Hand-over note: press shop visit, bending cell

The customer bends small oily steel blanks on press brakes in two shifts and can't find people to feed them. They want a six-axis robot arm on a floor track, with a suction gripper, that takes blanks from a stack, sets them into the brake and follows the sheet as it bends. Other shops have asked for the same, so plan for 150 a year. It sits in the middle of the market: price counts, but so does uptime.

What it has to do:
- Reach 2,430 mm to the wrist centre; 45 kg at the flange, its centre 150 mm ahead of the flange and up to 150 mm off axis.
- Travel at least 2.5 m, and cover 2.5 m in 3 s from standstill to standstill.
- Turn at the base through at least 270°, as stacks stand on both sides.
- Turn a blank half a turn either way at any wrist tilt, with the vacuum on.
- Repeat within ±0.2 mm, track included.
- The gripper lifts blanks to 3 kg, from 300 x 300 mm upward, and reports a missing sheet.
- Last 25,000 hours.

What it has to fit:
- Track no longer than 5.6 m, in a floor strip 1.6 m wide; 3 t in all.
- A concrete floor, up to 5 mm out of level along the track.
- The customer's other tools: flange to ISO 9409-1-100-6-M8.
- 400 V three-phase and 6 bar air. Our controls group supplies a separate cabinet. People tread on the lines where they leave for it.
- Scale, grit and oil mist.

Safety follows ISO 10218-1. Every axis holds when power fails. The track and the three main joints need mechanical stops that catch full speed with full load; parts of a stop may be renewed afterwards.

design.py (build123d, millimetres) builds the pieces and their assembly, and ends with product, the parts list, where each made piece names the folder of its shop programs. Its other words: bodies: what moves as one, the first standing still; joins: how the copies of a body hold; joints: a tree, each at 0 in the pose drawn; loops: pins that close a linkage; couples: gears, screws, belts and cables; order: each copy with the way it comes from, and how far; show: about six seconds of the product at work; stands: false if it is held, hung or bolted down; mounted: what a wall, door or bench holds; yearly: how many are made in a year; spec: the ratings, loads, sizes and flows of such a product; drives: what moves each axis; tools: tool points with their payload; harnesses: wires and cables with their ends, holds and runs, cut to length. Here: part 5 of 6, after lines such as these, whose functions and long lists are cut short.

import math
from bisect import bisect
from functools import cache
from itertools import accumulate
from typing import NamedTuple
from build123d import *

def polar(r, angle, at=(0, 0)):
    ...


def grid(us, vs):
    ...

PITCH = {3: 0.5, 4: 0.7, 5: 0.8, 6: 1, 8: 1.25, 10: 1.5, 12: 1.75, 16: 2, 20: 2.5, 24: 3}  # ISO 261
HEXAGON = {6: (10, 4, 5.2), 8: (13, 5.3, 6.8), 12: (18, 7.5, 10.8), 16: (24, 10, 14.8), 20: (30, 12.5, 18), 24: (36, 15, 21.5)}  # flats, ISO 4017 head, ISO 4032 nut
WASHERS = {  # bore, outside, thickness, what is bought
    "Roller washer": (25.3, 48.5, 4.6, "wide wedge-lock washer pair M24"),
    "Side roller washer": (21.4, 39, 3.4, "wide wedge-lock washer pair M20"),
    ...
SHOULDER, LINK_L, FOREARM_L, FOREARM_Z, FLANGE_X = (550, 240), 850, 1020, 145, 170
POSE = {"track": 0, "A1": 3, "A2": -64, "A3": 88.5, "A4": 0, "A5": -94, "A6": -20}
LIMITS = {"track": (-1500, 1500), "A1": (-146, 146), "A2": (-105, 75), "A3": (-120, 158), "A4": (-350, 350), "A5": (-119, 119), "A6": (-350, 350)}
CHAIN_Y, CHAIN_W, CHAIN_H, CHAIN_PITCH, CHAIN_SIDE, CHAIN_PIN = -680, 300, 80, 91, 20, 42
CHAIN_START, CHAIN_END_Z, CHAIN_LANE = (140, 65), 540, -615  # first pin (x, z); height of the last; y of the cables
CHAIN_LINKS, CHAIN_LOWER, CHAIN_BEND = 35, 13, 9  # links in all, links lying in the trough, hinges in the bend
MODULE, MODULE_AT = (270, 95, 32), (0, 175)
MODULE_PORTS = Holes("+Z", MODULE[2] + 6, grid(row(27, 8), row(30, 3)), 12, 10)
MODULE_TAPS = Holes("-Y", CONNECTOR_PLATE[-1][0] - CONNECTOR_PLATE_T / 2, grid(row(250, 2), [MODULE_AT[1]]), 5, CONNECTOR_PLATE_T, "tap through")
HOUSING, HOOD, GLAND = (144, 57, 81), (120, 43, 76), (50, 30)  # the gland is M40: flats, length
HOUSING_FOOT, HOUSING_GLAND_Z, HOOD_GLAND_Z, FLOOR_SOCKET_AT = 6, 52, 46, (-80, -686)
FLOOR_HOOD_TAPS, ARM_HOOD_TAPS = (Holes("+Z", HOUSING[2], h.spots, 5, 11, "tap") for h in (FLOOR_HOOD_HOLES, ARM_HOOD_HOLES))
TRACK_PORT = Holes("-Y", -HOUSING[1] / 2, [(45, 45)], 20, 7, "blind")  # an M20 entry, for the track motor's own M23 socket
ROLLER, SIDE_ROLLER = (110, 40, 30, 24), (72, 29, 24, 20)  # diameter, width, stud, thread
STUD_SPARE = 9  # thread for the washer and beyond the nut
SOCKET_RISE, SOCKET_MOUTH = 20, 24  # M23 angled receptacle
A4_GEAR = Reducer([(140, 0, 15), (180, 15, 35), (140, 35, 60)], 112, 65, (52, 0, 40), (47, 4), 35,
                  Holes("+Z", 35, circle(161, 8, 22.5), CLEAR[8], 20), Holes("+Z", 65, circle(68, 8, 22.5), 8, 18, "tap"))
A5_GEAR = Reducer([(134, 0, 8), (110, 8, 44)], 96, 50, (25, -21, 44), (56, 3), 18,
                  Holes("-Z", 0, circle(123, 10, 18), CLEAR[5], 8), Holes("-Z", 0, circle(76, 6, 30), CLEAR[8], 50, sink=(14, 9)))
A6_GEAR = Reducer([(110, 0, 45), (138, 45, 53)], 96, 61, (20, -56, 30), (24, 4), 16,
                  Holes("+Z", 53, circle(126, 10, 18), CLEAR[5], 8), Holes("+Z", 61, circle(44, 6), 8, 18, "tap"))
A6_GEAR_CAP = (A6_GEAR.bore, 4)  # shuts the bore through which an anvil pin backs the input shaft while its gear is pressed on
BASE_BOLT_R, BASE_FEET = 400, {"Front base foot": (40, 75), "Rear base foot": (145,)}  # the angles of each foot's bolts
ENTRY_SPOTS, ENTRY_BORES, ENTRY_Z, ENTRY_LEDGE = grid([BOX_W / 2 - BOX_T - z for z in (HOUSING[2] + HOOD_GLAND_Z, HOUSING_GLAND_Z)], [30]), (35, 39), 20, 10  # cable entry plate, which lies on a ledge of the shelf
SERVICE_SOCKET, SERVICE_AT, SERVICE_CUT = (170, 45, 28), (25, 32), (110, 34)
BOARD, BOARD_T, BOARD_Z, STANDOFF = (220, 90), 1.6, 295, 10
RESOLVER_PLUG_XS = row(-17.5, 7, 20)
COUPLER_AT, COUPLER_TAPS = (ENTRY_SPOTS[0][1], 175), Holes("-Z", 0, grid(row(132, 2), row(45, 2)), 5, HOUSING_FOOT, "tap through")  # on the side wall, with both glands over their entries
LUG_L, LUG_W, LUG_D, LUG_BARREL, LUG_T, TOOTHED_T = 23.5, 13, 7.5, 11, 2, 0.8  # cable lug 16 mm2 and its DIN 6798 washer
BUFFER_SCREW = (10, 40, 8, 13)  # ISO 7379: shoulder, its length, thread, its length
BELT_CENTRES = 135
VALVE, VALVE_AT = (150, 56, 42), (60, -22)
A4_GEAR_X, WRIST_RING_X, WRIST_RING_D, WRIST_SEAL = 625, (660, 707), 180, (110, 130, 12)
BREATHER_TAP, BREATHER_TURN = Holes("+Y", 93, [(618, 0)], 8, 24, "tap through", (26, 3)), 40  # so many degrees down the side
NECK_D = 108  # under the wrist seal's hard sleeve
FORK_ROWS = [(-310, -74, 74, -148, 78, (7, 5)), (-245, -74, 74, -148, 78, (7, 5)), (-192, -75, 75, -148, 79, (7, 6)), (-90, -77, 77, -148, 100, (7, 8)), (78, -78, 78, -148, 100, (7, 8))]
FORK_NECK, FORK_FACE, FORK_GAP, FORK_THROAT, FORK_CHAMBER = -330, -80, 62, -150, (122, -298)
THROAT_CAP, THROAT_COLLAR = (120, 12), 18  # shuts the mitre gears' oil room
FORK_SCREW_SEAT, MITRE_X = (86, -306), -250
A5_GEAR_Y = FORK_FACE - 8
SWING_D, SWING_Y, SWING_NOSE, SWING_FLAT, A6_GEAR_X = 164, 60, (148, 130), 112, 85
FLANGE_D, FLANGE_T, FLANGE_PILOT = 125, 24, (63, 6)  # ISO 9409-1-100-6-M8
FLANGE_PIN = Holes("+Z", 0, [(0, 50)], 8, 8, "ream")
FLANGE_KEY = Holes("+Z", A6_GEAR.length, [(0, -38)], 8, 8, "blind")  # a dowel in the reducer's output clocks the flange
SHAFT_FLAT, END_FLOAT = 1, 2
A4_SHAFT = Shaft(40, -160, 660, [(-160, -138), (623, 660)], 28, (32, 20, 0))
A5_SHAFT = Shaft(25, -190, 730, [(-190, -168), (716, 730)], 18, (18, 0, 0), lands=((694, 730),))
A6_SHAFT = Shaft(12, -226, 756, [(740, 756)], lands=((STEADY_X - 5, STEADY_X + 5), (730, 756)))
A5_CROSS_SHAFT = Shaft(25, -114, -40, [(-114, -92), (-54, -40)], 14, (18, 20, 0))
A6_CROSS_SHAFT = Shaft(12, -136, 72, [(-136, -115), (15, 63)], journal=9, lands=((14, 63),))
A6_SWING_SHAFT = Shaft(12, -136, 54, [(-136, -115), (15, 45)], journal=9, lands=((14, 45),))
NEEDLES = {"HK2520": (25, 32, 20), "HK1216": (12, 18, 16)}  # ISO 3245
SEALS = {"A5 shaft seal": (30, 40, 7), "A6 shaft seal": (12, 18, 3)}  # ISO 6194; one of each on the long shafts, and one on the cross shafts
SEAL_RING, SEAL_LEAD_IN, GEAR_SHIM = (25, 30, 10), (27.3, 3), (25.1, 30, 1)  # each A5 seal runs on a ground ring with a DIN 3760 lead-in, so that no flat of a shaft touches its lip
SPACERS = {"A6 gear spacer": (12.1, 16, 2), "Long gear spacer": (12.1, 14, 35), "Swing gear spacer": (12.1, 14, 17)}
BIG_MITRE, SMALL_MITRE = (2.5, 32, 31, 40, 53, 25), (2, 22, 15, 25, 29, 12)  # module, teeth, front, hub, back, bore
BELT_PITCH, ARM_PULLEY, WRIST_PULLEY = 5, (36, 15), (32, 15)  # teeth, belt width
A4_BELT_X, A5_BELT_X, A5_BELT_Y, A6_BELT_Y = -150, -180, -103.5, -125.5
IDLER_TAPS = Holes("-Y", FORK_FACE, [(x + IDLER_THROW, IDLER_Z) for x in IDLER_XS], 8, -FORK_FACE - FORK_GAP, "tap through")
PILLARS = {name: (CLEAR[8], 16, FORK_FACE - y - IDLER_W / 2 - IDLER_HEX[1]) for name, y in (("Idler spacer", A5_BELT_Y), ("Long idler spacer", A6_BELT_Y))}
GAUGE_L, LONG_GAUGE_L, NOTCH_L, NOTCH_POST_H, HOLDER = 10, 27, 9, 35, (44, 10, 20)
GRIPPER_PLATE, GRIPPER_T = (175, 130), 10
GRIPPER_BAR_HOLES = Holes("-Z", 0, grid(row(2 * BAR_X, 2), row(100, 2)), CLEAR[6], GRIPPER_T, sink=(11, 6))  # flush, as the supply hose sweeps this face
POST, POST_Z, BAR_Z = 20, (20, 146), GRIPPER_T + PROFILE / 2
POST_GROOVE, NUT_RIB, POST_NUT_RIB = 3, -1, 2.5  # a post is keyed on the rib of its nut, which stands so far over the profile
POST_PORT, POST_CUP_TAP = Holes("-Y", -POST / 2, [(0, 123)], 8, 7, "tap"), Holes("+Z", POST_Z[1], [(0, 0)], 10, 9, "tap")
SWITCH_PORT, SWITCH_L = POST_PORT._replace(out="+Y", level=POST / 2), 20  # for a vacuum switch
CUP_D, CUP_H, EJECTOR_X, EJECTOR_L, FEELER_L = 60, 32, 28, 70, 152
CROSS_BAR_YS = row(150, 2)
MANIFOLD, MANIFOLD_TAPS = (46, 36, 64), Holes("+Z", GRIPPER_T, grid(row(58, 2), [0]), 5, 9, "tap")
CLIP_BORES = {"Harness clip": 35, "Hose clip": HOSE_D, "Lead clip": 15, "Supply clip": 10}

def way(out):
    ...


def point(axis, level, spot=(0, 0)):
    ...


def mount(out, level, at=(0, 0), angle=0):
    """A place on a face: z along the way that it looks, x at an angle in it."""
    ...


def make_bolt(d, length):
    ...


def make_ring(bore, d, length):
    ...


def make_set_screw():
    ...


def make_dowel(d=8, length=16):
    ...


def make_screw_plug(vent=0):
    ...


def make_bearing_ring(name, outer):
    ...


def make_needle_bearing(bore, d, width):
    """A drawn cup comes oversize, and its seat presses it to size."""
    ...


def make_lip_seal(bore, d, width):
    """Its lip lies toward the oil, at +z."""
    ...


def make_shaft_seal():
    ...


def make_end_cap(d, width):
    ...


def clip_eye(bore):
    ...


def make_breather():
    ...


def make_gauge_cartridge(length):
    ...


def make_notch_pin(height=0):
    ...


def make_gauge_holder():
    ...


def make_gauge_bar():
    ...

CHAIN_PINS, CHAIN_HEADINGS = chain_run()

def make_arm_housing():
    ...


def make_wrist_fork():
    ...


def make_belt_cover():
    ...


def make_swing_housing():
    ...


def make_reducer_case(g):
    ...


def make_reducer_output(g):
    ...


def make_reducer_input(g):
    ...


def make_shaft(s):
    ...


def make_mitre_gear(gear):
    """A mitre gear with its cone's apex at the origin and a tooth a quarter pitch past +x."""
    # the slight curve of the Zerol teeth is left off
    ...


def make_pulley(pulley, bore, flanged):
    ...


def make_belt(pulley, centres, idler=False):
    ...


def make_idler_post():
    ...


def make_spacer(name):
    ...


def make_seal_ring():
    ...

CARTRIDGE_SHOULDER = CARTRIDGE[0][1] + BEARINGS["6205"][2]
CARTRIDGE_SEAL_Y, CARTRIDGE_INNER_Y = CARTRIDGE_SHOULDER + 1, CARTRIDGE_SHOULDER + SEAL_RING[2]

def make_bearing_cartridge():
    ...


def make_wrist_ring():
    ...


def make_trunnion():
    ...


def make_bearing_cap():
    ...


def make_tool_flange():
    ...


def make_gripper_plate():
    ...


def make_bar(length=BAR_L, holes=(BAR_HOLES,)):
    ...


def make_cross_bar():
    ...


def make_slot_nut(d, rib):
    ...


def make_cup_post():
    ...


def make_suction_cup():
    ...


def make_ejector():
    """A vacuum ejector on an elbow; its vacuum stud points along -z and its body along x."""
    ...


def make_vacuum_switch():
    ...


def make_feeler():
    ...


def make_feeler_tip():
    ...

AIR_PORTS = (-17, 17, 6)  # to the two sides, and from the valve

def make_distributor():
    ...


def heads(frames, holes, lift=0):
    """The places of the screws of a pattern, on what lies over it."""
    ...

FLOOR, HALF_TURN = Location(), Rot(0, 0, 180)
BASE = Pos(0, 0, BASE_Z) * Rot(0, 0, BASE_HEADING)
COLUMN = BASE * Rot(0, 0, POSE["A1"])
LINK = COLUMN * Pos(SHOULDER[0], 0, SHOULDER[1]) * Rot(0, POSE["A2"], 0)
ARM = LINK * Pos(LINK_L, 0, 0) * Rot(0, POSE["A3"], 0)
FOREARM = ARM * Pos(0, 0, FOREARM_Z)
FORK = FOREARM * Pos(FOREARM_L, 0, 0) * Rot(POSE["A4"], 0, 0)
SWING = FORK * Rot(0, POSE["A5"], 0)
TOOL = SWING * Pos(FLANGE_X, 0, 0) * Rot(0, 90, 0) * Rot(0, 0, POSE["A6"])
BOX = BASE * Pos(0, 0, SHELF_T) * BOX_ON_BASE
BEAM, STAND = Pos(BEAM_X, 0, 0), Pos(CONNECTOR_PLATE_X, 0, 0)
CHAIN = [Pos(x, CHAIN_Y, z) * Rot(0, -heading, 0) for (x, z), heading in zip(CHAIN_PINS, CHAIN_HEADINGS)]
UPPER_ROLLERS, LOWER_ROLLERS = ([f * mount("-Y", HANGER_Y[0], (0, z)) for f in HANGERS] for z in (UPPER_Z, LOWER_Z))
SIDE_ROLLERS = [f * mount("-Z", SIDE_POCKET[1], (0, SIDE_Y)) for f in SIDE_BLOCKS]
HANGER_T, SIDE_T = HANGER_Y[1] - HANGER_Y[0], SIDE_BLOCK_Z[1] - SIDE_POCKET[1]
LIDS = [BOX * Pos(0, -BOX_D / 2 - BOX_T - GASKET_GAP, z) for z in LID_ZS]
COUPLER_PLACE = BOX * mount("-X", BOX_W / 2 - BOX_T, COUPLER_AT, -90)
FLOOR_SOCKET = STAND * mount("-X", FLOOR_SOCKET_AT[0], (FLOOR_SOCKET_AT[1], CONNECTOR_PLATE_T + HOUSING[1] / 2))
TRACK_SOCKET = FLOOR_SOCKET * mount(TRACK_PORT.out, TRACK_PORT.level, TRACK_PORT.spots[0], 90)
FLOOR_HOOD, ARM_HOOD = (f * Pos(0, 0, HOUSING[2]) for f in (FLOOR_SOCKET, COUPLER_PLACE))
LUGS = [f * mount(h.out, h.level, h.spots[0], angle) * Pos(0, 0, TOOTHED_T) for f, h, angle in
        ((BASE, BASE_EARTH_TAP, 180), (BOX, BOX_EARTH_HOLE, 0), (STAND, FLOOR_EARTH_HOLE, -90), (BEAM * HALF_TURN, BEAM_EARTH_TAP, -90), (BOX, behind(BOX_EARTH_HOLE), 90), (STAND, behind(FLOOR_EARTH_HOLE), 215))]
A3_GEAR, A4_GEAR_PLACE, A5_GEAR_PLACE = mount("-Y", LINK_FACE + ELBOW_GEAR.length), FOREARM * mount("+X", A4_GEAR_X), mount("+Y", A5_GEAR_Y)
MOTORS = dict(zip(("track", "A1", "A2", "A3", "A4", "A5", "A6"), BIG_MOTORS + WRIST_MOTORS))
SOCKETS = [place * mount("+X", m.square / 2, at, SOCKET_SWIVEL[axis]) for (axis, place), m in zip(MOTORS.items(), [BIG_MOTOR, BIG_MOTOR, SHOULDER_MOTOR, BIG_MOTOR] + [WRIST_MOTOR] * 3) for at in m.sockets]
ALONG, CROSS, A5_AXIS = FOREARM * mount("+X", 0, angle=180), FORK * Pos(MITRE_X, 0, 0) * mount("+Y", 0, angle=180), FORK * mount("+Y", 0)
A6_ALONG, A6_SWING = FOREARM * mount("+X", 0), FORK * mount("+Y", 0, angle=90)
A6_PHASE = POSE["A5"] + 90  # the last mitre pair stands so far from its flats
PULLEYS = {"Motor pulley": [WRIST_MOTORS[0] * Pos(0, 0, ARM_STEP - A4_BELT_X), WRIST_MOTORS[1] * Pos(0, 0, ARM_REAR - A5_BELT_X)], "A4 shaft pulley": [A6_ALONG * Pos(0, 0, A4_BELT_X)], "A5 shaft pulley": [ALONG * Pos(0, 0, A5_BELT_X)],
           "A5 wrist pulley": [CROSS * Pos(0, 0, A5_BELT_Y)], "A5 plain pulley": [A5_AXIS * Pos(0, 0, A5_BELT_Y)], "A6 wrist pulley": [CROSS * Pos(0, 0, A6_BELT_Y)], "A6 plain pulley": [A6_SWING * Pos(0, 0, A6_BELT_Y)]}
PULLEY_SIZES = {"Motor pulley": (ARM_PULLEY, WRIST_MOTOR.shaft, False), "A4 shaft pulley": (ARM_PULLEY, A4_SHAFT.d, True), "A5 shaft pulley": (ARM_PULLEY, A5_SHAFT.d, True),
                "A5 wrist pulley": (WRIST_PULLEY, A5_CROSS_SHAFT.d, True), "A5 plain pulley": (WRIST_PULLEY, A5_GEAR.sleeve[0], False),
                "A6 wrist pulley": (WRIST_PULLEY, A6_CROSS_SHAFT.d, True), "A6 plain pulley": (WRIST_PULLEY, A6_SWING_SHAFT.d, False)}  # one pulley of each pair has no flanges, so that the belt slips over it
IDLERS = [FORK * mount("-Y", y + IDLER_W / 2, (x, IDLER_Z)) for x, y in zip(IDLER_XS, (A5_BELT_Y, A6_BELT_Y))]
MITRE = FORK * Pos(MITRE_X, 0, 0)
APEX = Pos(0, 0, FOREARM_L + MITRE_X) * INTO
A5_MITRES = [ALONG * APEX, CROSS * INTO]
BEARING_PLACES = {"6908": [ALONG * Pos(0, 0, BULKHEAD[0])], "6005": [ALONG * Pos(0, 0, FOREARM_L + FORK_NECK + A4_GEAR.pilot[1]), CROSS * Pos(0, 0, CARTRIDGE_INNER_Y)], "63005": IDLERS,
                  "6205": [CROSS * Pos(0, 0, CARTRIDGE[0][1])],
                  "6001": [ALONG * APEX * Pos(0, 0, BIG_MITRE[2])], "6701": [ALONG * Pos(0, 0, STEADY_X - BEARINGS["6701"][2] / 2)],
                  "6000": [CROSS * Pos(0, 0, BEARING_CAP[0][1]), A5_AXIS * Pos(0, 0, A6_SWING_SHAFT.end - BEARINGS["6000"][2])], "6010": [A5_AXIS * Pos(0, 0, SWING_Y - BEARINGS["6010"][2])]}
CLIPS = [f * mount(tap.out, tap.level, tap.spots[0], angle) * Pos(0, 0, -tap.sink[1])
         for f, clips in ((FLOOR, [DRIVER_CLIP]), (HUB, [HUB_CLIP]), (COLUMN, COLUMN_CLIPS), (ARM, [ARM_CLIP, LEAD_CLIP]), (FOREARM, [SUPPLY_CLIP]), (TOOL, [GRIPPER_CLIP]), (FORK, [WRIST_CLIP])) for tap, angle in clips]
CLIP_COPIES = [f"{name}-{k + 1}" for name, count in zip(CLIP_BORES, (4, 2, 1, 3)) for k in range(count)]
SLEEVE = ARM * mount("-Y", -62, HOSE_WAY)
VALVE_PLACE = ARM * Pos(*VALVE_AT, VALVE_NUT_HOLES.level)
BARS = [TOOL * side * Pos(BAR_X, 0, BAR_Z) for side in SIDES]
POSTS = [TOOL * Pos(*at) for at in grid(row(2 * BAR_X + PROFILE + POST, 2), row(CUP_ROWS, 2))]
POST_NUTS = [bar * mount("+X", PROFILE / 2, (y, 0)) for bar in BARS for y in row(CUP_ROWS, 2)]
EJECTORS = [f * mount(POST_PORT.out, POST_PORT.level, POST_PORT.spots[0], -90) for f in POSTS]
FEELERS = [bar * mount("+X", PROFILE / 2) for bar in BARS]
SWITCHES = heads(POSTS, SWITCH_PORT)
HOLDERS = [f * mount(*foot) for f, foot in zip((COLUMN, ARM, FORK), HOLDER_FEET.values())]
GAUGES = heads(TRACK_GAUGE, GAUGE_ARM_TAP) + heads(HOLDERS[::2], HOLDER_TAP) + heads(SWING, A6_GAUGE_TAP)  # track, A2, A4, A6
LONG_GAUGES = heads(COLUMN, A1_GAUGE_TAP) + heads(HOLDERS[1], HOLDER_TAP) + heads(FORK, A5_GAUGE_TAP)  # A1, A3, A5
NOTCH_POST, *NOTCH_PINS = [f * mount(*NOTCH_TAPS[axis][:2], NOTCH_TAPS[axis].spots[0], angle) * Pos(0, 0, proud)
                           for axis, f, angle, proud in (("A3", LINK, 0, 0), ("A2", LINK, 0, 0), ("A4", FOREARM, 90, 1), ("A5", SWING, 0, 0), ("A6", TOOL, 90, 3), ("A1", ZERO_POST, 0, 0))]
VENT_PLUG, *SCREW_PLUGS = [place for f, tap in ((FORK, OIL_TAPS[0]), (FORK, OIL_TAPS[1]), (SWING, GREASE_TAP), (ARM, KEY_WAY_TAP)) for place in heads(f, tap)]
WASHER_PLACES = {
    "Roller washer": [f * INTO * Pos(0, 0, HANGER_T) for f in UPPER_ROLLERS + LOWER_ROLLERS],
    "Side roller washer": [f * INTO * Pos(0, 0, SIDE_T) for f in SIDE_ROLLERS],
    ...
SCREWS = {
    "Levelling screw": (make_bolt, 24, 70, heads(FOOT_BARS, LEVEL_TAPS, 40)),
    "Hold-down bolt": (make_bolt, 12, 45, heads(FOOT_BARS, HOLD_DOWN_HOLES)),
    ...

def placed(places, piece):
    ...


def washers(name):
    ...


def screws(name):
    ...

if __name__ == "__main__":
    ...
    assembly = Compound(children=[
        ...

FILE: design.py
        heads(FOREARM * Rot(-BREATHER_TURN, 0, 0), BREATHER_TAP)[0] * Rot(0, 0, 90) * make_breather(),  # Breather-1
        *placed(HOLDERS, make_gauge_holder()),  # Gauge holder
        SWING * make_gauge_bar(),  # Gauge bar-1
        *placed(GAUGES, make_gauge_cartridge(GAUGE_L)),  # Gauge cartridge
        *placed(LONG_GAUGES, make_gauge_cartridge(LONG_GAUGE_L)),  # Long gauge cartridge
        *placed(NOTCH_PINS, make_notch_pin()),  # Notch pin
        NOTCH_POST * make_notch_pin(NOTCH_POST_H),  # Notch post-1
        *placed(SCREW_PLUGS, make_screw_plug()),  # Screw plug
        VENT_PLUG * make_screw_plug(3),  # Vent plug-1
        A4_GEAR_PLACE * make_reducer_case(A4_GEAR),  # A4 gear case-1
        A4_GEAR_PLACE * make_reducer_output(A4_GEAR),  # A4 gear output-1
        A4_GEAR_PLACE * make_reducer_input(A4_GEAR),  # A4 gear input-1
        FOREARM * make_wrist_ring(),  # Wrist ring-1
        ALONG * Pos(0, 0, WRIST_RING_X[1] - WRIST_SEAL[2]) * make_shaft_seal(),  # Wrist seal-1
        FORK * make_wrist_fork(),  # Wrist fork-1
        FORK * mount("-X", FORK_ROWS[0][0] - 1) * make_ring(NECK_D - 0.06, WRIST_SEAL[0], 17),  # Wear sleeve-1
        FORK * make_belt_cover(),  # Belt cover-1
        FORK * make_trunnion(),  # Trunnion-1
        MITRE * make_bearing_cap(),  # Bearing cap-1
        MITRE * make_bearing_cartridge(),  # Bearing cartridge-1
        FORK * mount("+X", FORK_THROAT) * make_end_cap(*THROAT_CAP),  # Throat cap-1
        *placed(IDLERS, make_idler_post()),  # Idler post
        heads(FORK, IDLER_TAPS)[0] * make_spacer("Idler spacer"),  # Idler spacer-1
        heads(FORK, IDLER_TAPS)[1] * make_spacer("Long idler spacer"),  # Long idler spacer-1
        FORK * A5_GEAR_PLACE * make_reducer_case(A5_GEAR),  # A5 gear case-1
        SWING * A5_GEAR_PLACE * make_reducer_output(A5_GEAR),  # A5 gear output-1
        FORK * A5_GEAR_PLACE * make_reducer_input(A5_GEAR),  # A5 gear input-1
        SWING * make_swing_housing(),  # Swing housing-1
        SWING * mount("+X", A6_GEAR_X) * make_reducer_case(A6_GEAR),  # A6 gear case-1
        TOOL * Pos(0, 0, A6_GEAR_X - FLANGE_X) * make_reducer_output(A6_GEAR),  # A6 gear output-1
        SWING * mount("+X", A6_GEAR_X, angle=A6_PHASE) * make_reducer_input(A6_GEAR),  # A6 gear input-1
        TOOL * Pos(0, 0, A6_GEAR.pilot[1] - FLANGE_T) * make_end_cap(*A6_GEAR_CAP),  # A6 gear cap-1
        TOOL * make_tool_flange(),  # Tool flange-1
        TOOL * mount("-Z", FLANGE_KEY.depth - FLANGE_T, FLANGE_KEY.spots[0]) * make_dowel(),  # Flange dowel-1
        A6_ALONG * make_shaft(A4_SHAFT),  # A4 shaft-1
        ALONG * make_shaft(A5_SHAFT),  # A5 shaft-1
        A6_ALONG * make_shaft(A6_SHAFT),  # A6 shaft-1
        CROSS * make_shaft(A5_CROSS_SHAFT),  # A5 cross shaft-1
        CROSS * make_shaft(A6_CROSS_SHAFT),  # A6 cross shaft-1
        A6_SWING * make_shaft(A6_SWING_SHAFT),  # A6 swing shaft-1
        *placed(A5_MITRES, make_mitre_gear(BIG_MITRE)),  # A5 mitre gear
        *placed([f * Pos(0, 0, BIG_MITRE[4]) for f in A5_MITRES], make_ring(*GEAR_SHIM)),  # Gear shim
        *placed([A5_MITRES[0] * Pos(0, 0, BIG_MITRE[4] + GEAR_SHIM[2]), CROSS * Pos(0, 0, CARTRIDGE_SHOULDER)], make_seal_ring()),  # Seal ring
        ALONG * APEX * Pos(0, 0, SMALL_MITRE[4]) * make_spacer("A6 gear spacer"),  # A6 gear spacer-1
        CROSS * Pos(0, 0, SMALL_MITRE[4]) * make_spacer("Long gear spacer"),  # Long gear spacer-1
        A6_SWING * Pos(0, 0, SMALL_MITRE[4]) * make_spacer("Swing gear spacer"),  # Swing gear spacer-1
        *placed([A6_ALONG * APEX, CROSS, A6_SWING, SWING * mount("+X", 0, angle=A6_PHASE)], make_mitre_gear(SMALL_MITRE)),  # A6 mitre gear
        *placed(PULLEYS["Motor pulley"], make_pulley(*PULLEY_SIZES["Motor pulley"])),  # Motor pulley
        *placed(PULLEYS["A4 shaft pulley"], make_pulley(*PULLEY_SIZES["A4 shaft pulley"])),  # A4 shaft pulley
        *placed(PULLEYS["A5 shaft pulley"], make_pulley(*PULLEY_SIZES["A5 shaft pulley"])),  # A5 shaft pulley
        *placed(PULLEYS["A5 wrist pulley"], make_pulley(*PULLEY_SIZES["A5 wrist pulley"])),  # A5 wrist pulley
        *placed(PULLEYS["A5 plain pulley"], make_pulley(*PULLEY_SIZES["A5 plain pulley"])),  # A5 plain pulley
        *placed(PULLEYS["A6 wrist pulley"], make_pulley(*PULLEY_SIZES["A6 wrist pulley"])),  # A6 wrist pulley
        *placed(PULLEYS["A6 plain pulley"], make_pulley(*PULLEY_SIZES["A6 plain pulley"])),  # A6 plain pulley
        *placed([f * mount("+X", PULLEY_SIZES[name][1] / 2 - SHAFT_FLAT + 6) for name in PULLEYS for f in PULLEYS[name]], make_set_screw()),  # Set screw
        FOREARM * mount("+X", A4_BELT_X) * make_belt(ARM_PULLEY, BELT_CENTRES),  # Arm belt-1
        FOREARM * mount("+X", A5_BELT_X, angle=-90) * make_belt(ARM_PULLEY, BELT_CENTRES),  # Arm belt-2
        *placed([FORK * mount("+Y", A5_BELT_Y, angle=180), MITRE * mount("-Y", A6_BELT_Y)], make_belt(WRIST_PULLEY, -MITRE_X, True)),  # Wrist belt
        *placed(BEARING_PLACES["6908"], make_bearing_ring("6908", False)),  # Bearing 6908 inner ring
        *placed(BEARING_PLACES["6908"], make_bearing_ring("6908", True)),  # Bearing 6908 outer ring
        *placed(BEARING_PLACES["6005"], make_bearing_ring("6005", False)),  # Bearing 6005 inner ring
        *placed(BEARING_PLACES["6005"], make_bearing_ring("6005", True)),  # Bearing 6005 outer ring
        *placed(BEARING_PLACES["6205"], make_bearing_ring("6205", False)),  # Bearing 6205 inner ring
        *placed(BEARING_PLACES["6205"], make_bearing_ring("6205", True)),  # Bearing 6205 outer ring
        *placed(BEARING_PLACES["6000"], make_bearing_ring("6000", False)),  # Bearing 6000 inner ring
        *placed(BEARING_PLACES["6000"], make_bearing_ring("6000", True)),  # Bearing 6000 outer ring
        *placed(BEARING_PLACES["6010"], make_bearing_ring("6010", False)),  # Bearing 6010 inner ring
        *placed(BEARING_PLACES["6010"], make_bearing_ring("6010", True)),  # Bearing 6010 outer ring
        *placed(BEARING_PLACES["63005"], make_bearing_ring("63005", False)),  # Bearing 63005 inner ring
        *placed(BEARING_PLACES["63005"], make_bearing_ring("63005", True)),  # Bearing 63005 outer ring
        *placed(BEARING_PLACES["6001"], make_bearing_ring("6001", False)),  # Bearing 6001 inner ring
        *placed(BEARING_PLACES["6001"], make_bearing_ring("6001", True)),  # Bearing 6001 outer ring
        *placed(BEARING_PLACES["6701"], make_bearing_ring("6701", False)),  # Bearing 6701 inner ring
        *placed(BEARING_PLACES["6701"], make_bearing_ring("6701", True)),  # Bearing 6701 outer ring
        ALONG * Pos(0, 0, A4_SHAFT.start) * make_needle_bearing(*NEEDLES["HK2520"]),  # Large needle bearing-1
        *placed([CROSS * Pos(0, 0, A5_CROSS_SHAFT.start + A5_CROSS_SHAFT.seats[1] - NEEDLES["HK1216"][2]), A5_AXIS * Pos(0, 0, A5_GEAR_Y + A5_GEAR.sleeve[1])], make_needle_bearing(*NEEDLES["HK1216"])),  # Needle bearing
        *placed([ALONG * Pos(0, 0, FOREARM_L + FORK_SCREW_SEAT[1] - SEALS["A5 shaft seal"][2]), CROSS * Pos(0, 0, CARTRIDGE_SEAL_Y)], make_lip_seal(*SEALS["A5 shaft seal"])),  # A5 shaft seal
        *placed([ALONG * Pos(0, 0, A5_SHAFT.end - 1 - SEALS["A6 shaft seal"][2]), CROSS * Pos(0, 0, A5_CROSS_SHAFT.start + 0.5)], make_lip_seal(*SEALS["A6 shaft seal"])),  # A6 shaft seal
        TOOL * make_gripper_plate(),  # Gripper plate-1
        TOOL * Pos(*FLANGE_PIN.spots[0], -7) * make_dowel(),  # Tool dowel-1
        *placed(BARS, make_bar()),  # Gripper bar
        *placed([TOOL * Pos(0, y, BAR_Z) * Rot(0, 0, 90) for y in CROSS_BAR_YS], make_cross_bar()),  # Cross bar
        *placed([TOOL * mount("-Z", GRIPPER_T, s, 90) for s in GRIPPER_BAR_HOLES.spots] + FEELERS, make_slot_nut(6, NUT_RIB)),  # Slot nut
        *placed(POST_NUTS, make_slot_nut(6, POST_NUT_RIB)),  # Post nut
        CLIPS[8] * Rot(0, 0, 90) * make_slot_nut(8, NUT_RIB),  # Clip nut-1
        *placed(POSTS, make_cup_post()),  # Cup post
        *placed(heads(POSTS, POST_CUP_TAP), make_suction_cup()),  # Suction cup
        *placed(EJECTORS, make_ejector()),  # Ejector
        *placed(SWITCHES, make_vacuum_switch()),  # Vacuum switch
        *placed(FEELERS, make_feeler()),  # Feeler
        *placed(FEELERS, make_feeler_tip()),  # Feeler tip
        TOOL * Pos(0, 0, GRIPPER_T) * make_distributor(),  # Distributor-1
        ARM * make_arm_housing(),  # Arm housing-1
        *washers("Roller washer"),  # Roller washer
        *washers("Side roller washer"),  # Side roller washer
        *washers("Pinion lock washer"),  # Pinion lock washer
        *washers("Drive plate washer"),  # Drive plate washer
        *washers("Base washer"),  # Base washer
        *washers("Reducer washer"),  # Reducer washer
        *washers("Shoulder washer"),  # Shoulder washer
        *washers("Extension washer"),  # Extension washer
        *washers("Fork washer"),  # Fork washer
        *washers("Retaining washer"),  # Retaining washer
        *washers("Idler washer"),  # Idler washer
        *washers("Earth washer"),  # Earth washer
        *screws("Levelling screw"),  # Levelling screw
        *screws("Hold-down bolt"),  # Hold-down bolt
        *screws("Rail bolt"),  # Rail bolt
        *screws("Rack screw"),  # Rack screw
        *screws("Rack cover bolt"),  # Rack cover bolt
        *screws("End bar screw"),  # End bar screw
        *screws("Chain screw"),  # Chain screw
        *screws("Module screw"),  # Module screw
        *screws("Floor socket screw"),  # Floor socket screw
        *screws("Wiper screw"),  # Wiper screw
        *screws("Driver bolt"),  # Driver bolt
        *screws("Drive plate screw"),  # Drive plate screw
        *screws("Eccentric screw"),  # Eccentric screw
        *screws("Gearbox screw"),  # Gearbox screw
        *screws("Pinion screw"),  # Pinion screw
        *screws("Motor screw"),  # Motor screw
        *screws("Wrist motor screw"),  # Wrist motor screw
        *screws("Base bolt"),  # Base bolt
        *screws("Hub screw"),  # Hub screw
        *screws("Ring screw"),  # Ring screw
        *screws("Seam screw"),  # Seam screw
        *screws("Stop bolt"),  # Stop bolt
        *screws("Shelf screw"),  # Shelf screw
        *screws("Box screw"),  # Box screw
        *screws("Earth screw"),  # Earth screw
        *screws("Lid screw"),  # Lid screw
        *screws("Service socket screw"),  # Service socket screw
        *screws("Coupler screw"),  # Coupler screw
        *screws("Hood screw"),  # Hood screw
        *screws("Tag plate screw"),  # Tag plate screw
        *screws("Board screw"),  # Board screw
        *screws("Main gear screw"),  # Main gear screw
        *screws("Slot cover screw"),  # Slot cover screw
        *screws("Guard screw"),  # Guard screw
        *screws("Clip screw"),  # Clip screw
        *screws("Shoulder screw"),  # Shoulder screw
        *screws("Elbow screw"),  # Elbow screw
        *screws("Link cover screw"),  # Link cover screw
        *screws("A3 gear screw"),  # A3 gear screw
        *screws("Valve plate screw"),  # Valve plate screw
        *screws("Valve screw"),  # Valve screw
        *screws("Extension screw"),  # Extension screw
        *screws("Wrist screw"),  # Wrist screw
        *screws("Fork screw"),  # Fork screw
        *screws("Retaining screw"),  # Retaining screw
        *screws("Idler screw"),  # Idler screw
        *screws("Long idler screw"),  # Long idler screw
        *screws("Cartridge screw"),  # Cartridge screw
        *screws("Bearing cap screw"),  # Bearing cap screw
        *screws("Holder screw"),  # Holder screw
        *screws("Gauge bar screw"),  # Gauge bar screw
        *screws("Guard pad screw"),  # Guard pad screw
        *screws("Fish plate screw"),  # Fish plate screw
        *screws("A5 gear screw"),  # A5 gear screw
        *screws("Swing screw"),  # Swing screw
        *screws("Trunnion screw"),  # Trunnion screw
        *screws("Belt cover screw"),  # Belt cover screw
        *screws("A6 gear screw"),  # A6 gear screw
        *screws("Flange screw"),  # Flange screw
        *screws("Tool screw"),  # Tool screw
        *screws("Bar screw"),  # Bar screw
        *screws("Cross bar screw"),  # Cross bar screw
        *screws("Post screw"),  # Post screw
        *screws("Distributor screw"),  # Distributor screw
    ])


def world(frame, *p):
    return [round(v, 4) for v in (frame * Pos(*p)).position]


def toward(frame, *d):
    return [round(v, 7) for v in ((frame * Pos(*d)).position - frame.position).normalized()]


def resolver_nets(axis):
    return ["REF+", "REF-", f"SIN_{axis}", "MID", f"COS_{axis}", "MID", f"T_{axis}", "GND"]


def end(on, by, frame, at, out, **more):
    return {"on": on, "by": by, "at": world(frame, *at), "out": toward(frame, *way(out)), **{k: toward(frame, *way(v)) if k == "row" else v for k, v in more.items()}}


def hold(frame, at, along, **how):
    return {**how, "at": world(frame, *at), "along": toward(frame, *along)}


def clip(k):
    """A clip is closed round the laid harness, and then screwed down."""
    copy = CLIP_COPIES[k - 1]
    return hold(CLIPS[k - 1], (0, *clip_eye(CLIP_BORES[copy[:-2]])), (1, 0, 0), by=copy, after=f"Clip screw-{k}")


def entry(k):
    return hold(BOX, (*ENTRY_SPOTS[k], ENTRY_Z), (0, 0, 1), by="Entry grommet-1", after="Entry grommet-1")


def lug(k, screw):
    return end(f"Earth screw-{screw}", "ring M8", LUGS[k - 1], (LUG_L, 0, LUG_D / 2), "+X", row="+Z", drawn=f"Cable lug-{k}")


def earth(a, b):
    return ["PE", f"{a}.1", f"{b}.1", "16 mm2 green-yellow flex"]


def via(frame, *points):
    return [world(frame, *p) for p in points]


def motor_ends(*axes, **when):
    """Each motor's power and resolver plugs, and the resolver's plug on the board."""
    ends = {}
    for axis in axes:
        k = list(MOTORS).index(axis)
        for n, (kind, pins, more) in enumerate((("power", 6, {"amps": 28, "mm2": 4}), ("resolver", 12, {}))):
            ends[f"{axis} {kind}"] = end(f"Motor socket-{2 * k + n + 1}", f"M23 {pins}", SOCKETS[2 * k + n], (SOCKET_MOUTH, 0, SOCKET_RISE), "+X", keyed="lead length and a marker sleeve", **more, **when)
        ends[f"{axis} board"] = {"board": "Resolver board-1", "ref": f"J{k + 2}", "keyed": "a marker sleeve"}
    return ends


MOTOR_CORES = dict(zip(MOTORS, [(4, 12, amps) for amps in (11, 11, 14, 11)] + [(1, 8, 3.5)] * 3))  # mm2, across, amps
HEAVY = {"amps": 35, "mm2": 6, "keyed": "coding pins"}


def motor_cable(axis, start, to=None):
    mm2, d, amps = MOTOR_CORES[axis]
    pin = 6 * ARM_AXES.index(axis) if axis in ARM_AXES else 0
    cores = [(f"U_{axis}", "black", amps), (f"V_{axis}", "brown", amps), ("PE", "green-yellow", 0), (f"BRAKE_{axis}", "white 1 mm2", 1), ("BRAKE_0V", "blue 1 mm2", 1), (f"W_{axis}", "grey", amps)]
    return {"kind": f"6x{mm2} screened robot cable 600 V", "d": d, "from": start, "to": to or f"{axis} power", "cores": [[net, str(pin + k), str(k + pin * bool(to)), colour, a] for k, (net, colour, a) in enumerate(cores, 1)]}


def resolver_cable(axis):
    colours = ("white", "brown", "green", "yellow", "grey", "pink", "blue", "red")
    return {"kind": "8x0.25 screened twisted-pair robot cable", "d": 6, "from": f"{axis} board", "to": f"{axis} resolver", "cores": [[net, str(k), str(k), colour, 0.05] for k, (net, colour) in enumerate(zip(resolver_nets(axis), colours), 1)]}


# Contacts, in the order 24 V, 0 V, signals
BUS_PINS, DATA_PINS = (37, 38, 39, 40), (41, 42, 43, 44)  # of both heavy-duty connectors, after the six motors
M12_PINS, M8_PINS, BOARD_PINS = (2, 3, 4, 5), (1, 3, 4), (1, 2, 3, 4)  # M12 as for DeviceNet, with the screen on 1; M8 as in IEC 60947-5-2


def signal_cable(start, start_pins, to, end_pins, nets, screened=True):
    return {"kind": f"{len(nets)}x0.25 {'screened ' * screened}robot cable", "d": 5 if screened else 4, "from": start, "to": to,
            "cores": [[net, str(a), str(b), colour, 0.4] for net, a, b, colour in zip(nets, start_pins, end_pins, ("brown", "blue", "black", "white"))]}


def hose(start, to):
    return {"kind": "blue PU hose 6x4", "d": 6, "from": start, "to": to}


def spiral(cable):
    return {**cable, "kind": cable["kind"] + ", heat-set as a self-retracting spiral"}


def conduit(*run, bore=34):
    return {"via": list(run), "cover": f"conduit {bore}"}


def braid(*run):
    return {"via": list(run), "cover": "braid"}


def to_board(axis, k):
    x, start = RESOLVER_PLUG_XS[list(MOTORS).index(axis)], ENTRY_SPOTS[k][0]
    return ["box", round(math.hypot(335, 1.5 * (x - start))), *via(BOX, (start, -15, 85), (x, -38, 190), (x, -20, 262)), f"{axis} board"]


ARM_AXES, VALVE_NETS, FEELER_NETS = list(MOTORS)[1:], ["IO_24V", "IO_0V", "BUS_H", "BUS_L"], ["IO_24V", "IO_0V", "SHEET_1", "SHEET_2"]
PORTS = (-MANIFOLD[1] / 2, GRIPPER_T + MANIFOLD[2] - 8)
VACUUM_LEADS = [(AIR_PORTS[1], 265, [(72, 0, 115), (72, 70, 95), (45, 95, 78)]), (AIR_PORTS[2], 215, [(65, 165, 112), (15, 125, 80)])]  # port, length, way
# Hose and lead pass the wrist as two short spirals, one for A4 and one for A5 and A6, which stretch as it turns and draw themselves back
COILS = [[(x + 3 * k, *polar(34, 45 * k, (y, 18))) for k in range(eighths)] for x, y, eighths in ((735, -198, 33), (-75, -206, 35))]
GLAND_MOUTH = HOOD[0] / 2 + GLAND[1]
# Across A1 the harness is a greased clock spring of 2.6 turns on the base plate, which winds toward the hub and unwinds toward the ring
A1_COIL = [(*polar(138 + 5 * k, 30 * k), 20) for k in range(28)]

# The cabinet, which is left out, plugs into the floor socket and holds the drives, the fuses of all outputs, the brake outputs and the stop circuit.
#   Seven servo outputs, 400 V three-phase: 11 A (30 A peak) to the track, A1 and A3 motors, 14 A (30 A peak) to A2, 3.5 A (10 A peak) to A4, A5 and A6.
#   Brakes, 24 V 1 A each, two cores in each motor's cable; the stop circuit cuts the drives and these outputs, and the brakes close.
#   The arm's six motor cables pass the coupler, which also leads their brake cores to the service socket for the release unit. The track motor's cable has an M23 plug of its own, which that unit also takes.
#   Buffered 24 V 0.4 A and RS-485 to the resolver board, which makes 12 V and 3.3 V and reads each resolver and thermistor by its own cable.
#   Fieldbus with 24 V 0.4 A to the floor module and the valve island, which reads the two feelers and four vacuum switches through the distributor; air at 6 bar to the island and on to the ejectors.
#   Protective earth: a core to each motor, and 16 mm2 from the cabinet to the stud on the connector plate, on to the beam, and through the chain to junction box and base.
#   Each lug lies on a toothed washer, on a spot that is masked from the paint.
HARNESSES = [
    {"name": "Track", "after": "Floor hood-1",
     "ends": {"floor": end("Floor socket-1", "heavy-duty", FLOOR_HOOD, (0, 0, HOOD[2] + GLAND[1]), "+Z", drawn="Floor hood-1", **HEAVY),
              "coupler": end("Arm hood-1", "heavy-duty", COUPLER_PLACE, (GLAND_MOUTH, 0, HOUSING_GLAND_Z), "+X", drawn="Motor coupler-1", after="Arm hood-1", **HEAVY),
              "track feed": end("Track socket-1", "M23 6", TRACK_SOCKET, (SOCKET_MOUTH, 0, SOCKET_RISE), "+X", amps=28, mm2=4, keyed="the only male plug"),
              "data": {"board": "Resolver board-1", "ref": "J1"}, **motor_ends("track"), "floor earth": lug(6, 3), "box earth": lug(5, 2)},
     "holds": {"fixed end": hold(CHAIN[0], (CHAIN_PITCH / 2, CHAIN_LANE - CHAIN_Y, -10), (1, 0, 0), by="Energy chain fixed end-1"), "moving end": clip(1),
               "fork": hold(FLOOR, (420, CHAIN_LANE, 521), (1, 0, 0)), "box": entry(1)},
     "runs": [braid("floor", 300, "fixed end"), ["track feed", 340, "fixed end"], ["floor earth", 720, [640, -665, 95], [480, -690, 85], "fixed end"], ["box", 370, *via(BOX, (55, -15, 85), (-30, -15, 140), (-105, 20, 135)), "box earth"],
              {"via": ["fixed end", 3170, *[[x, CHAIN_LANE, z] for x, z in CHAIN_PINS[2:-1]], "moving end"], "chain": True, "in": "Energy chain fixed end-1"},
              braid("moving end", 149, "fork"), braid("fork", 435, [650, -612, 555], "box"), ["box", 65, "coupler"], ["box", 345, *via(BOX, (85, -15, 85), (70, -38, 190), (90, -20, 262)), "data"], to_board("track", 1),
              ["fork", 585, [540, -540, 520], [530, -380, 540], [560, -275, 640], "track power"], ["fork", 515, [560, -560, 520], [570, -430, 550], [590, -335, 645], "track resolver"]],
     "wires": [earth("floor earth", "box earth")],
     "cables": [*[motor_cable(a, "floor", "coupler") for a in ARM_AXES], motor_cable("track", "track feed"), resolver_cable("track"),
                signal_cable("floor", DATA_PINS, "data", BOARD_PINS, ["+24V", "GND", "DATA_A", "DATA_B"]), signal_cable("floor", BUS_PINS, "coupler", BUS_PINS, VALVE_NETS), hose("floor", "coupler")]},
    {"name": "Arm", "after": "Earth nut-1",

     "ends": {"coupler": end("Motor coupler-1", "heavy-duty", ARM_HOOD, (GLAND_MOUTH, 0, HOOD_GLAND_Z), "+X", drawn="Arm hood-1", after="Arm hood-1", **HEAVY), **motor_ends(*ARM_AXES, after="Clip screw-7"),
              "valves": end("Valve island-1", "M12 5", VALVE_PLACE, (16 - VALVE[0] / 2, 14, 20), "-X", after="Clip screw-7"), "air": end("Valve island-1", "fitting", VALVE_PLACE, (16 - VALVE[0] / 2, -14, 20), "-X", after="Clip screw-7")},
     "holds": {"box": entry(0), "base": clip(2), "plate": clip(3), "slot": hold(COLUMN, (-280, -45, 175), (0, -0.66, 0.75)), "back": hold(COLUMN, (-130, -208, 334), (1, -0.3, 0.05)),
               "column": clip(4), "shoulder": clip(5), "sleeve": hold(SLEEVE, (0, 0, 0), (0, 0, 1), by="Hose sleeve-1", after="Hose sleeve-1"), "arm": clip(6),
               "motors": hold(ARM, (-140, 135, 40), (-0.6, 0, -0.8)), "far side": clip(7)},
     "runs": [["coupler", 65, "box"], *[to_board(a, 0) for a in ARM_AXES],
              braid("box", 1200, *via(BASE, (-815, -20, -80), (-600, 0, -100), (-300, 0, -120), (-190, -45, -115), (-100, -125, -70), (-20, -148, -5)), "base"),
              braid("base", 3380, *via(BASE, *A1_COIL), *via(COLUMN, (-155, 228, 22), (-245, 120, 48)), "plate"),
              braid("plate", 97, "slot"), conduit("slot", 312, *via(COLUMN, (-272, -112, 255), (-210, -175, 318)), "back", bore=41), braid("back", 61, "column"),
              braid("column", 285, *via(COLUMN, (20, -222, 290), (70, -215, 215)), "shoulder"),
              conduit("shoulder", 2200, *via(COLUMN, (300, -340, 200), (450, -430, 235), (545, -360, 240)), *via(LINK, (0, -275, 0), (80, -195, 0), (425, -190, 0), (770, -195, 0), (850, -275, 0)),
                      *via(ARM, (30, -370, 10), (115, -410, 38), (205, -350, 68), (227, -200, 76)), "sleeve"),
              conduit("sleeve", 290, *via(ARM, (227, 60, 76), (205, 128, 95)), "arm"), conduit("arm", 330, *via(ARM, (30, 150, 160), (-60, 150, 130)), "motors"),
              ["column", 480, *via(COLUMN, (-20, -215, 400), (-90, -190, 440), (-160, -150, 420)), "A1 power"], ["column", 330, *via(COLUMN, (-30, -200, 410), (-90, -175, 465), (-140, -140, 470)), "A1 resolver"],
              ["shoulder", 800, *via(COLUMN, (240, -200, 250), (280, -100, 280), (310, 50, 280), (395, 82, 280), (425, 125, 272), (412, 185, 276), (402, 232, 320)), "A2 power"],
              ["shoulder", 805, *via(COLUMN, (230, -200, 270), (280, -100, 300), (310, 50, 300), (400, 85, 300), (420, 170, 300), (415, 275, 335)), "A2 resolver"],
              ["motors", 195, *via(ARM, (-190, 180, -15)), "A3 power"], ["motors", 255, *via(ARM, (-195, 200, -5), (-185, 270, -35)), "A3 resolver"],
              ["motors", 98, "A4 power"], ["motors", 152, "A4 resolver"], ["motors", 135, "A5 power"], ["motors", 198, "A5 resolver"],
              braid("motors", 440, *via(ARM, (-195, 100, -50), (-205, 0, -90), (-205, -88, -30)), "far side"),
              ["far side", 370, *via(ARM, (-205, -85, 230), (-270, -85, 285)), "A6 power"], ["far side", 405, *via(ARM, (-210, -75, 250), (-300, -75, 315)), "A6 resolver"],
              ["far side", 375, *via(ARM, (-195, -85, 240), (-130, -30, 290)), "valves"], ["far side", 385, *via(ARM, (-185, -88, 230), (-120, -55, 285)), "air"]],
     "cables": [*[motor_cable(a, "coupler") for a in ARM_AXES], *[resolver_cable(a) for a in ARM_AXES], signal_cable("coupler", BUS_PINS, "valves", M12_PINS, VALVE_NETS), hose("coupler", "air")]},
    {"name": "Gripper supply", "after": "Tool screw-4",
     "ends": {"valve": end("Valve island-1", "fitting", VALVE_PLACE, (VALVE[0] / 2 - 16, 14, 20), "+X"), "inputs": end("Valve island-1", "M8 3", VALVE_PLACE, (VALVE[0] / 2 - 16, -14, 20), "+X"),
              "air": end("Distributor-1", "fitting", TOOL, (AIR_PORTS[2], *PORTS), "-Y"), "signals": end("Distributor-1", "M8 3", TOOL, (-AIR_PORTS[2], *PORTS), "-Y", keyed="the only male socket")},
     "holds": {"plate": hold(ARM, (225, -30, 275), (1, -0.3, -0.2)), "forearm": clip(8), "wrist": clip(10), "gripper": clip(9)},
     "runs": [["valve", 115, "plate"], ["inputs", 81, "plate"], braid("plate", 435, *via(ARM, (430, -88, 205)), "forearm"),
              braid("forearm", 1040, *via(FOREARM, *COILS[0]), "wrist"), braid("wrist", 1450, *via(FORK, *COILS[1]), *via(TOOL, (-25, -125, -45)), "gripper"),
              ["gripper", 110, "air"], ["gripper", 80, "signals"]],
     "cables": [spiral(hose("valve", "air")), spiral(signal_cable("inputs", M8_PINS, "signals", M8_PINS, [*FEELER_NETS[:2], "IO_LINK"], False))]},
    {"name": "Base earth", "ends": {"base": lug(1, 1), "box": lug(2, 2)},
     "runs": [["base", 390, *via(BASE, (-520, 0, 25), (-640, -50, 70)), "box"]], "wires": [earth("base", "box")]},
    {"name": "Beam earth", "ends": {"plate": lug(3, 3), "beam": lug(4, 4)},
     "runs": [["plate", 430, "beam"]], "wires": [earth("plate", "beam")]},
    {"name": "Brake release", "after": "Slot cover screw-2",
     "ends": {"coupler": end("Motor coupler-1", "Mini-Fit 2x4", COUPLER_PLACE, (-30, HOUSING[1] / 2, 30), "+Y", row="+X"), "socket": end("Service socket-1", "screw", LIDS[0], (SERVICE_AT[0], 4, SERVICE_AT[1]), "+Y", row="+X", pitch=5)},
     "runs": [{"via": ["coupler", 155, "socket"], "cover": "ties"}],
     "wires": [[net, f"coupler.{k}", f"socket.{k}", "0.75 mm2 " + ("blue" if net == "BRAKE_0V" else "white"), 1] for k, net in enumerate([f"BRAKE_{a}" for a in [*ARM_AXES, "0V"]], 1)]},
    {"name": "Fieldbus",
     "ends": {"floor": end("Floor socket-1", "M12 5", FLOOR_SOCKET, (44, -12, 0), "-Z"), "module": end("Fieldbus module-1", "M12 5", STAND, (30, MODULE_TAPS.level - 19, MODULE_AT[1] - MODULE[1] / 2), "-Z")},
     "runs": [["floor", 100, "module"]], "cables": [signal_cable("floor", M12_PINS, "module", M12_PINS, VALVE_NETS)]},
    *[harness for k, s in enumerate((-1, 1)) for harness in (
        {"name": f"Feed hose {k + 1}",
         "ends": {"distributor": end("Distributor-1", "fitting", TOOL, (AIR_PORTS[k], *PORTS), "-Y"),
                  "ejector": end(f"Ejector-{2 * k + 1}", "fitting", POSTS[2 * k], (-s * POST / 2, -POST / 2 - EJECTOR_X, PORTS[1]), "-X" if s > 0 else "+X")},
         "runs": [["distributor", 165, "ejector"]], "cables": [hose("distributor", "ejector")]},
        {"name": f"Link hose {k + 1}",
         "ends": {name: end(f"Ejector-{2 * k + n + 1}", "fitting", EJECTORS[2 * k + n], (EJECTOR_L, 0, EJECTOR_X), "+X") for n, name in enumerate(("rear", "front"))},
         "runs": [["rear", 270, *via(POSTS[2 * k], (12 * s, -15, 10), (15 * s, 65, -5), (12 * s, 145, 10)), "front"]], "cables": [hose("rear", "front")]},
        {"name": f"Feeler lead {k + 1}",
         "ends": {"feeler": end(f"Feeler-{2 - k}", "lead", FEELERS[1 - k], (0, PORTS[1] - BAR_Z, 0), "-Z"),
                  "distributor": end("Distributor-1", "M8 3", TOOL, (s * MANIFOLD[0] / 2, 0, PORTS[1]), "+X" if s > 0 else "-X", keyed="lead length")},
         "runs": [["feeler", 35, "distributor"]], "cables": [signal_cable("feeler", M8_PINS, "distributor", M8_PINS, [*FEELER_NETS[:2], FEELER_NETS[2 + k]], False)]})],
    *[{"name": f"Vacuum lead {k}",
       "ends": {"switch": end(f"Vacuum switch-{k}", "lead", SWITCHES[k - 1], (0, 0, SWITCH_L), "+Z"), "distributor": end("Distributor-1", "M8 3", TOOL, (s * x, -PORTS[0], PORTS[1]), "+Y", keyed="lead length")},
       "runs": [["switch", length, *via(TOOL, *[(s * u, v, w) for u, v, w in path]), "distributor"]], "cables": [signal_cable("switch", M8_PINS, "distributor", M8_PINS, [*FEELER_NETS[:2], f"GRIP_{k}"], False)]}
      for k, (s, (x, length, path)) in enumerate(grid((-1, 1), VACUUM_LEADS), 1)],
]


# ---- The product
BLUE, GREY, BLACK = "#4f6b7d paint", "#bcbdc0 paint", "#1e1e22 paint"
S235, S355, CAST, BAR = "mild steel S235", "structural steel S355", "aluminium A356", "aluminium 6061-T6"


def made(material, finish, *names):
    return {n: {"folder": n.lower().replace(" ", "_"), "material": material, "finish": finish} for n in names}


def bought(name, material, finish, grams=None, threads=None, **more):
    return {"bought": name, "material": material, "finish": finish, **({"grams": grams} if grams else {}), **({"threads": threads} if threads else {}), **more}


def thread(male, d, start, end, pitch=None):
    return {"male": male, "d": d, "pitch": pitch or PITCH[d], "from": list(start), "to": list(end)}


def stud(d, length, start=0):
    return [thread(True, d, (0, 0, -start), (0, 0, -length))]


def tapped(*patterns):
    return [thread(False, h.d, p := point(h.out, h.level, s), p - way(h.out) * h.depth) for h in patterns if "tap" in h.kind for s in h.spots]


def motor(stator, rotor, name, m, kg):
    sockets = [thread(False, 20, (m.square / 2, *s), (m.square / 2 - 7, *s), 1.5) for s in m.sockets]
    return {stator: bought(name, "aluminium", BLACK, 750 * kg, sockets), rotor: bought(name, "steel", "steel", 250 * kg)}


def reducer(prefix, name, g, kg):
    return {f"{prefix} gear case": bought(name, "steel", BLUE if g is not A6_GEAR else "blackened steel", 380 * kg, tapped(g.case_holes)),
            f"{prefix} gear output": bought(name, "steel", "blackened steel", 590 * kg, tapped(g.output_holes)), f"{prefix} gear input": bought(name, "steel", "steel")}


def roller(prefix, name, size, grip):
    return {f"{prefix} stud": bought(name, "steel", "steel", threads=stud(size[3], grip + HEXAGON[size[3]][2] + STUD_SPARE, grip - 1)), f"{prefix} roller": bought(name, "steel", "steel")}


def copies(name, *numbers):
    """Copies by their numbers: all of a kind of screw, else the first, if none is given."""
    numbers = numbers or (range(1, len(SCREWS[name][3]) + 1) if name in SCREWS else [1])
    return [f"{name}-{k}" for k in numbers]


def upto(name, last, first=1):
    return copies(name, *range(first, last + 1))


def each(*names):
    return [c for n in names for c in copies(n)]


def put(names, out, travel, frame=FLOOR):
    return {"put": [names] if isinstance(names, str) else names, "from": toward(frame, *way(out)), "travel": travel}


def first(*names):
    return {"put": list(names)}


def along_axes(name, places, travel, numbers):
    """Each copy comes along its own axis; those that stand alike go in one step."""
    steps = {}
    for k in numbers or range(1, len(places) + 1):
        steps.setdefault(tuple(round(v, 3) for v in toward(places[k - 1], 0, 0, 1)), put([], "+Z", travel, places[k - 1]))["put"].append(f"{name}-{k}")
    return list(steps.values())


def tighten(name, *numbers):
    _, _, length, places = SCREWS[name]
    return along_axes(name, places, length + 5, numbers)


def lay(washer, *numbers):
    return along_axes(washer, WASHER_PLACES[washer], 35, numbers)


def thread_in(names, frame, *moves):
    """Several straight moves, from the place outward."""
    return {"put": [names] if isinstance(names, str) else names, "path": [[math.hypot(*move) * v for v in toward(frame, *move)] for move in moves]}


def fit_clips(*numbers):
    return [put(CLIP_COPIES[k - 1], "+Z", 30, CLIPS[k - 1]) for k in numbers] + tighten("Clip screw", *numbers)


def fit_lugs(*numbers):
    return [step for name in ("Toothed washer", "Cable lug", "Earth washer") for step in along_axes(name, LUGS, 20, numbers)] + tighten("Earth screw", *numbers)


def group(name, *steps):
    return {"group": name, "steps": list(steps)}


def bench(name, *steps):
    """A group, after the smaller groups that go into it."""
    return [*[s for s in steps if "group" in s], group(name, *[s for s in steps if "group" not in s])]


def screw_in(name, places, *numbers):
    return along_axes(name, places, 30, numbers)


def fit_holder(k):
    return [put(f"Gauge holder-{k}", "+Z", 20, HOLDERS[k - 1]), *tighten("Holder screw", 2 * k - 1, 2 * k)]


def fit_wrist_belt(k, axis, pillar, screw):
    pulleys = [f"{axis} wrist pulley", f"{axis} plain pulley"]
    return [put(each(*pulleys), "-Y", 50, FORK), *[put(f"Set screw-{3 + 2 * k + n}", "+X", 22, PULLEYS[name][0]) for n, name in enumerate(pulleys)], {"put": [f"Wrist belt-{k}"], "in_place": "wound"},
            put(each(pillar), "-Y", 50, FORK), group(f"{axis} idler", first(f"Idler post-{k}"), put(bearing("63005", k), "-Y", 25, FORK)), put(f"@{axis} idler", "+Z", 80, FORK), *lay("Idler washer", k), *tighten(screw)]


def hinge(name, on, moves, frame, out="+Z", **more):
    return {"name": name, "type": "hinge", "on": on, "moves": moves, "at": world(frame, 0, 0, 0), "axis": toward(frame, *way(out)), **more}


def axis_range(name):
    return [limit - POSE[name] for limit in LIMITS[name]]


def gear_unit(prefix, k=1):
    return [f"{prefix} gear {part}-{k}" for part in ("case", "output", "input")]


def bearing(name, k=1):
    return [f"Bearing {name} inner ring-{k}", f"Bearing {name} outer ring-{k}"]


def chain_bend(headings, k):
    return headings[k - 1] - headings[k]


def joined(kind, one, *others):
    return [[one, other, kind] for other in others]


ROLLERS = [(f"{kind} roller-{k + 1}", f"{kind} stud-{k + 1}", place) for kind, places in (("Upper", UPPER_ROLLERS), ("Lower", LOWER_ROLLERS), ("Side", SIDE_ROLLERS[:2]), ("Eccentric side", SIDE_ROLLERS[2:])) for k, place in enumerate(places)]
CHAIN_COPIES = ["Energy chain fixed end-1", *[f"Energy chain link-{(k + 1) // 2}" if k % 2 else f"Energy chain bar link-{k // 2}" for k in range(1, CHAIN_LINKS - 2)], "Energy chain pivot-1", "Energy chain moving end-1"]
CHAIN_BODIES = ["frame", *[f"chain link {k}" for k in range(1, CHAIN_LINKS - 2)], "carriage"]
CHAIN_CLOSES = CHAIN_LOWER + 3  # the pin at which the links that hang on the carriage meet those on the floor
CHAIN_HINGES = [k for k in range(1, CHAIN_LINKS - 1) if k != CHAIN_CLOSES]
CHAIN_NAME = "self-supporting energy chain, pitch 91, least radius 175, 260 x 60 inside"
FELT_NAME = "felt lubricating pinion, module 4, 25 teeth, on an axle with grease cartridge"

PIECES = {
    **made(S355, GREY, "Beam tube", "Rail seat", "Rack rail seat", "End bar"),
    **made(S235, GREY, "Floor plate", "Foot pad", "Foot bar", "Tube cap", "Cross member", "Buffer plate", "Buffer rib", "Notch boss", "Rail cover", "Rack cover", "Cable duct", "Connector plate"),
    **made(S235, "zinc steel", "Sleeper", "Trough side", "Fish plate", "Pinion washer", "Gauge holder", "Gauge bar"),
    **made("steel C45", "steel", "Rail", "Rack rail", "A4 shaft", "A5 cross shaft", *SPACERS, *PILLARS),
    **made("steel C45", "blackened steel", "Rack", "Eccentric", "Idler post", "Tool flange", "Zero post"),
    **made("case-hardening steel 16MnCr5", "steel", "Pinion", "A5 shaft", "A6 shaft", "A6 cross shaft", "A6 swing shaft"),
    **made(S355, BLUE, "Deck", "Hanger", "Side block", "Eccentric side block", "Skirt", "Driver skirt", "Striker", "Gauge arm", "Drive shelf", "Riser shell", "Riser rib", "Riser flange",
           "Drive plate", "Base plate", *BASE_FEET, "Base hub", "Trunnion"),
    **made(S355, BLACK, "Slot cover"),
    **made("bearing steel 100Cr6", "steel", "Seal ring"),
    **made("foam", "black foam", "Lid gasket"),
    **made(S235, BLUE, "Driver flange", "Driver root", "Driver post", "Driver arm", "Driver plate", "Shelf", "Shoulder cover", "Elbow cover"),
    **made(S235, BLACK, "Base ring", "Ring strap", "Ring tab", "Stop block", "Motor guard", "Box floor", "Box shell", "Box roof", "Box frame", "Upper lid", "Lower lid"),
    **made(CAST, BLUE, "Column", "Link arm", "Arm housing", "Extension", "Wrist fork", "Belt cover", "Swing housing"),  # all but the cover are solution treated and aged to T6
    **made(BAR, BLUE, "Wrist ring", "Bearing cap"),
    **made(BAR, "aluminium", "Bearing cartridge", "Guard pad"),
    **made(BAR, "black anodised aluminium", "Gripper plate", "Cup post"),
    **made("aluminium 6063-T6", "aluminium", "Gripper bar", "Cross bar"),
    **made("aluminium 5052-H32", "aluminium", "Valve plate", "Tag plate"),
    **made("acetal (POM)", "white plastic", "Elbow buffer"),
    **made("FR4", "green", "Resolver board"),
    **{name: {"bought": f"{'ISO4017' if make is make_bolt else 'ISO4762'} M{d}x{length}"} for name, (make, d, length, _) in SCREWS.items()},
    "Earth nut": {"bought": "ISO4032 M8"}, "Notch nut": {"bought": "ISO4032 M12"}, "Lock nut": {"bought": "ISO4032 M24"}, "Roller nut": {"bought": "ISO4032 M24"}, "Side roller nut": {"bought": "ISO4032 M20"}, "Set screw": {"bought": "ISO4026 M5x6"}, "Tool dowel": {"bought": "ISO2338 8x16"},
    "Flange dowel": {"bought": "ISO2338 8x16"}, "Base dowel": bought("hardened locating pin 20 x 45, shank s6, head g6", "steel", "steel"),
    **{name: {"bought": sold} if sold.startswith("ISO") else bought(sold, "steel", "zinc steel") for name, (*_, sold) in WASHERS.items()},
    "Clinch nut": {"bought": "CLINCH M5"}, "Trough nut": {"bought": "CLINCH M6"},
    "Elbow buffer screw": bought("shoulder screw 10 x 40, M8, ISO 7379, 12.9", "alloy steel 12.9", "blackened steel", 39, stud(*BUFFER_SCREW[2:])),
    "Floor anchor": bought("chemical anchor M16 with nut and washer", "steel", "zinc steel"),
    "Trough anchor": bought("chemical anchor M8 x 110 with nut and washer", "steel", "zinc steel"),
    "Small anchor": bought("chemical anchor M8 x 80 with nut and washer", "steel", "zinc steel"),
    "End buffer": bought("cellular polyurethane buffer 125 x 125, M12, 2.6 kJ, 65 kN at most", "rubber", "#d8d8d4 rubber", 1100, stud(12, 18)),
    "A1 buffer": bought("one-shot crush tube buffer 32 x 120, M8, 42 kN over 81 mm", "steel", BLACK, 260, stud(8, 12)),
    "A2 buffer": bought("one-shot crush tube buffer 30 x 60, M8, 70 kN over 40 mm", "steel", BLUE, 160, stud(8, 12)),
    **{name: bought(CHAIN_NAME, "PA6-GF30", "#232326 plastic") for name in ("Energy chain fixed end", "Energy chain moving end", "Energy chain pivot", "Energy chain link", "Energy chain bar link")},
    "Fieldbus module": bought("fieldbus I/O module, 24 ports M12, 24 V, IP67", "PBT-GF30", "#d9dadc plastic", 900,
                              [thread(False, MODULE_PORTS.d, (*at, MODULE_PORTS.level), (*at, MODULE_PORTS.level - MODULE_PORTS.depth), 1) for at in MODULE_PORTS.spots[-3:]]),
    "Floor socket": bought("heavy-duty coupling housing 24 B, screw-locked, with six modules, 690 V 35 A", "aluminium", "#8d9094 paint", 800,
                           [thread(False, TRACK_PORT.d, *[point("Y", TRACK_PORT.level + depth, TRACK_PORT.spots[0]) for depth in (0, TRACK_PORT.depth)], 1.5), *tapped(FLOOR_HOOD_TAPS)]),
    "Track socket": bought("M23 angled swivel receptacle, female, 630 V", "zinc", "nickel", 90, [thread(True, 20, (0, 0, 0), (0, 0, -6), 1.5)]),
    "Motor coupler": bought("heavy-duty surface housing 24 B, screw-locked, with M40 gland and six modules, 690 V 35 A", "aluminium", "#8d9094 paint", 800, tapped(COUPLER_TAPS, ARM_HOOD_TAPS)),
    **{name: bought(f"heavy-duty hood 24 B, {entry} entry, with M40 gland and six modules, 690 V 35 A", "aluminium", "#8d9094 paint", 550) for name, entry in (("Floor hood", "top"), ("Arm hood", "side"))},
    "Service socket": bought("heavy-duty panel socket 24 B with cover, for the brake release unit", "aluminium", "#a5a69c paint", 260),
    "Cable lug": bought("bare ring terminal 16 mm2, M8", "copper, tinned", "tin", 4.5), "Toothed washer": bought("toothed lock washer DIN 6798 A 8.4", "spring steel", "zinc steel"),
    "Standoff": bought("hexagon standoff M3 x 10, male and female", "brass", "nickel", threads=stud(3, 5) + [thread(False, 3, (0, 0, STANDOFF), (0, 0, STANDOFF - 6))]),
    "Yellow cap": bought("port cap 20, wide rim", "LDPE", "#e6dc3c plastic"), "Red cap": bought("port cap 20", "LDPE", "#c0392b plastic"), "Belt plug": bought("sealing plug 44", "rubber NBR", "#2a2c30 rubber"),
    "Grey cap": bought("port cap 20, tall", "LDPE", "#b4b6ba plastic"), "Blue cap": bought("port cap 8", "LDPE", "#2d4fa8 plastic"), "Orange cap": bought("dust cap for an M12 socket", "PA6", "#ee6a3c plastic", threads=[thread(True, MODULE_PORTS.d, (0, 0, 0), (0, 0, -8), 1)]),
    "Entry grommet": bought("split grommet plate 240 x 110 with two cord grips 35", "rubber EPDM", "black rubber"),
    **roller("Upper", "stud track roller 110 x 40, centric", ROLLER, HANGER_T), **roller("Lower", "stud track roller 110 x 40, eccentric", ROLLER, HANGER_T),
    **roller("Side", "stud track roller 72 x 29, centric", SIDE_ROLLER, SIDE_T), **roller("Eccentric side", "stud track roller 72 x 29, eccentric", SIDE_ROLLER, SIDE_T),
    **{f"{hand} rail wiper": bought(f"three-sided rail wiper with lubricant cartridge, {hand.lower()} hand", "PA6", "#d5d2c4 plastic", 180) for hand in ("Left", "Right")},
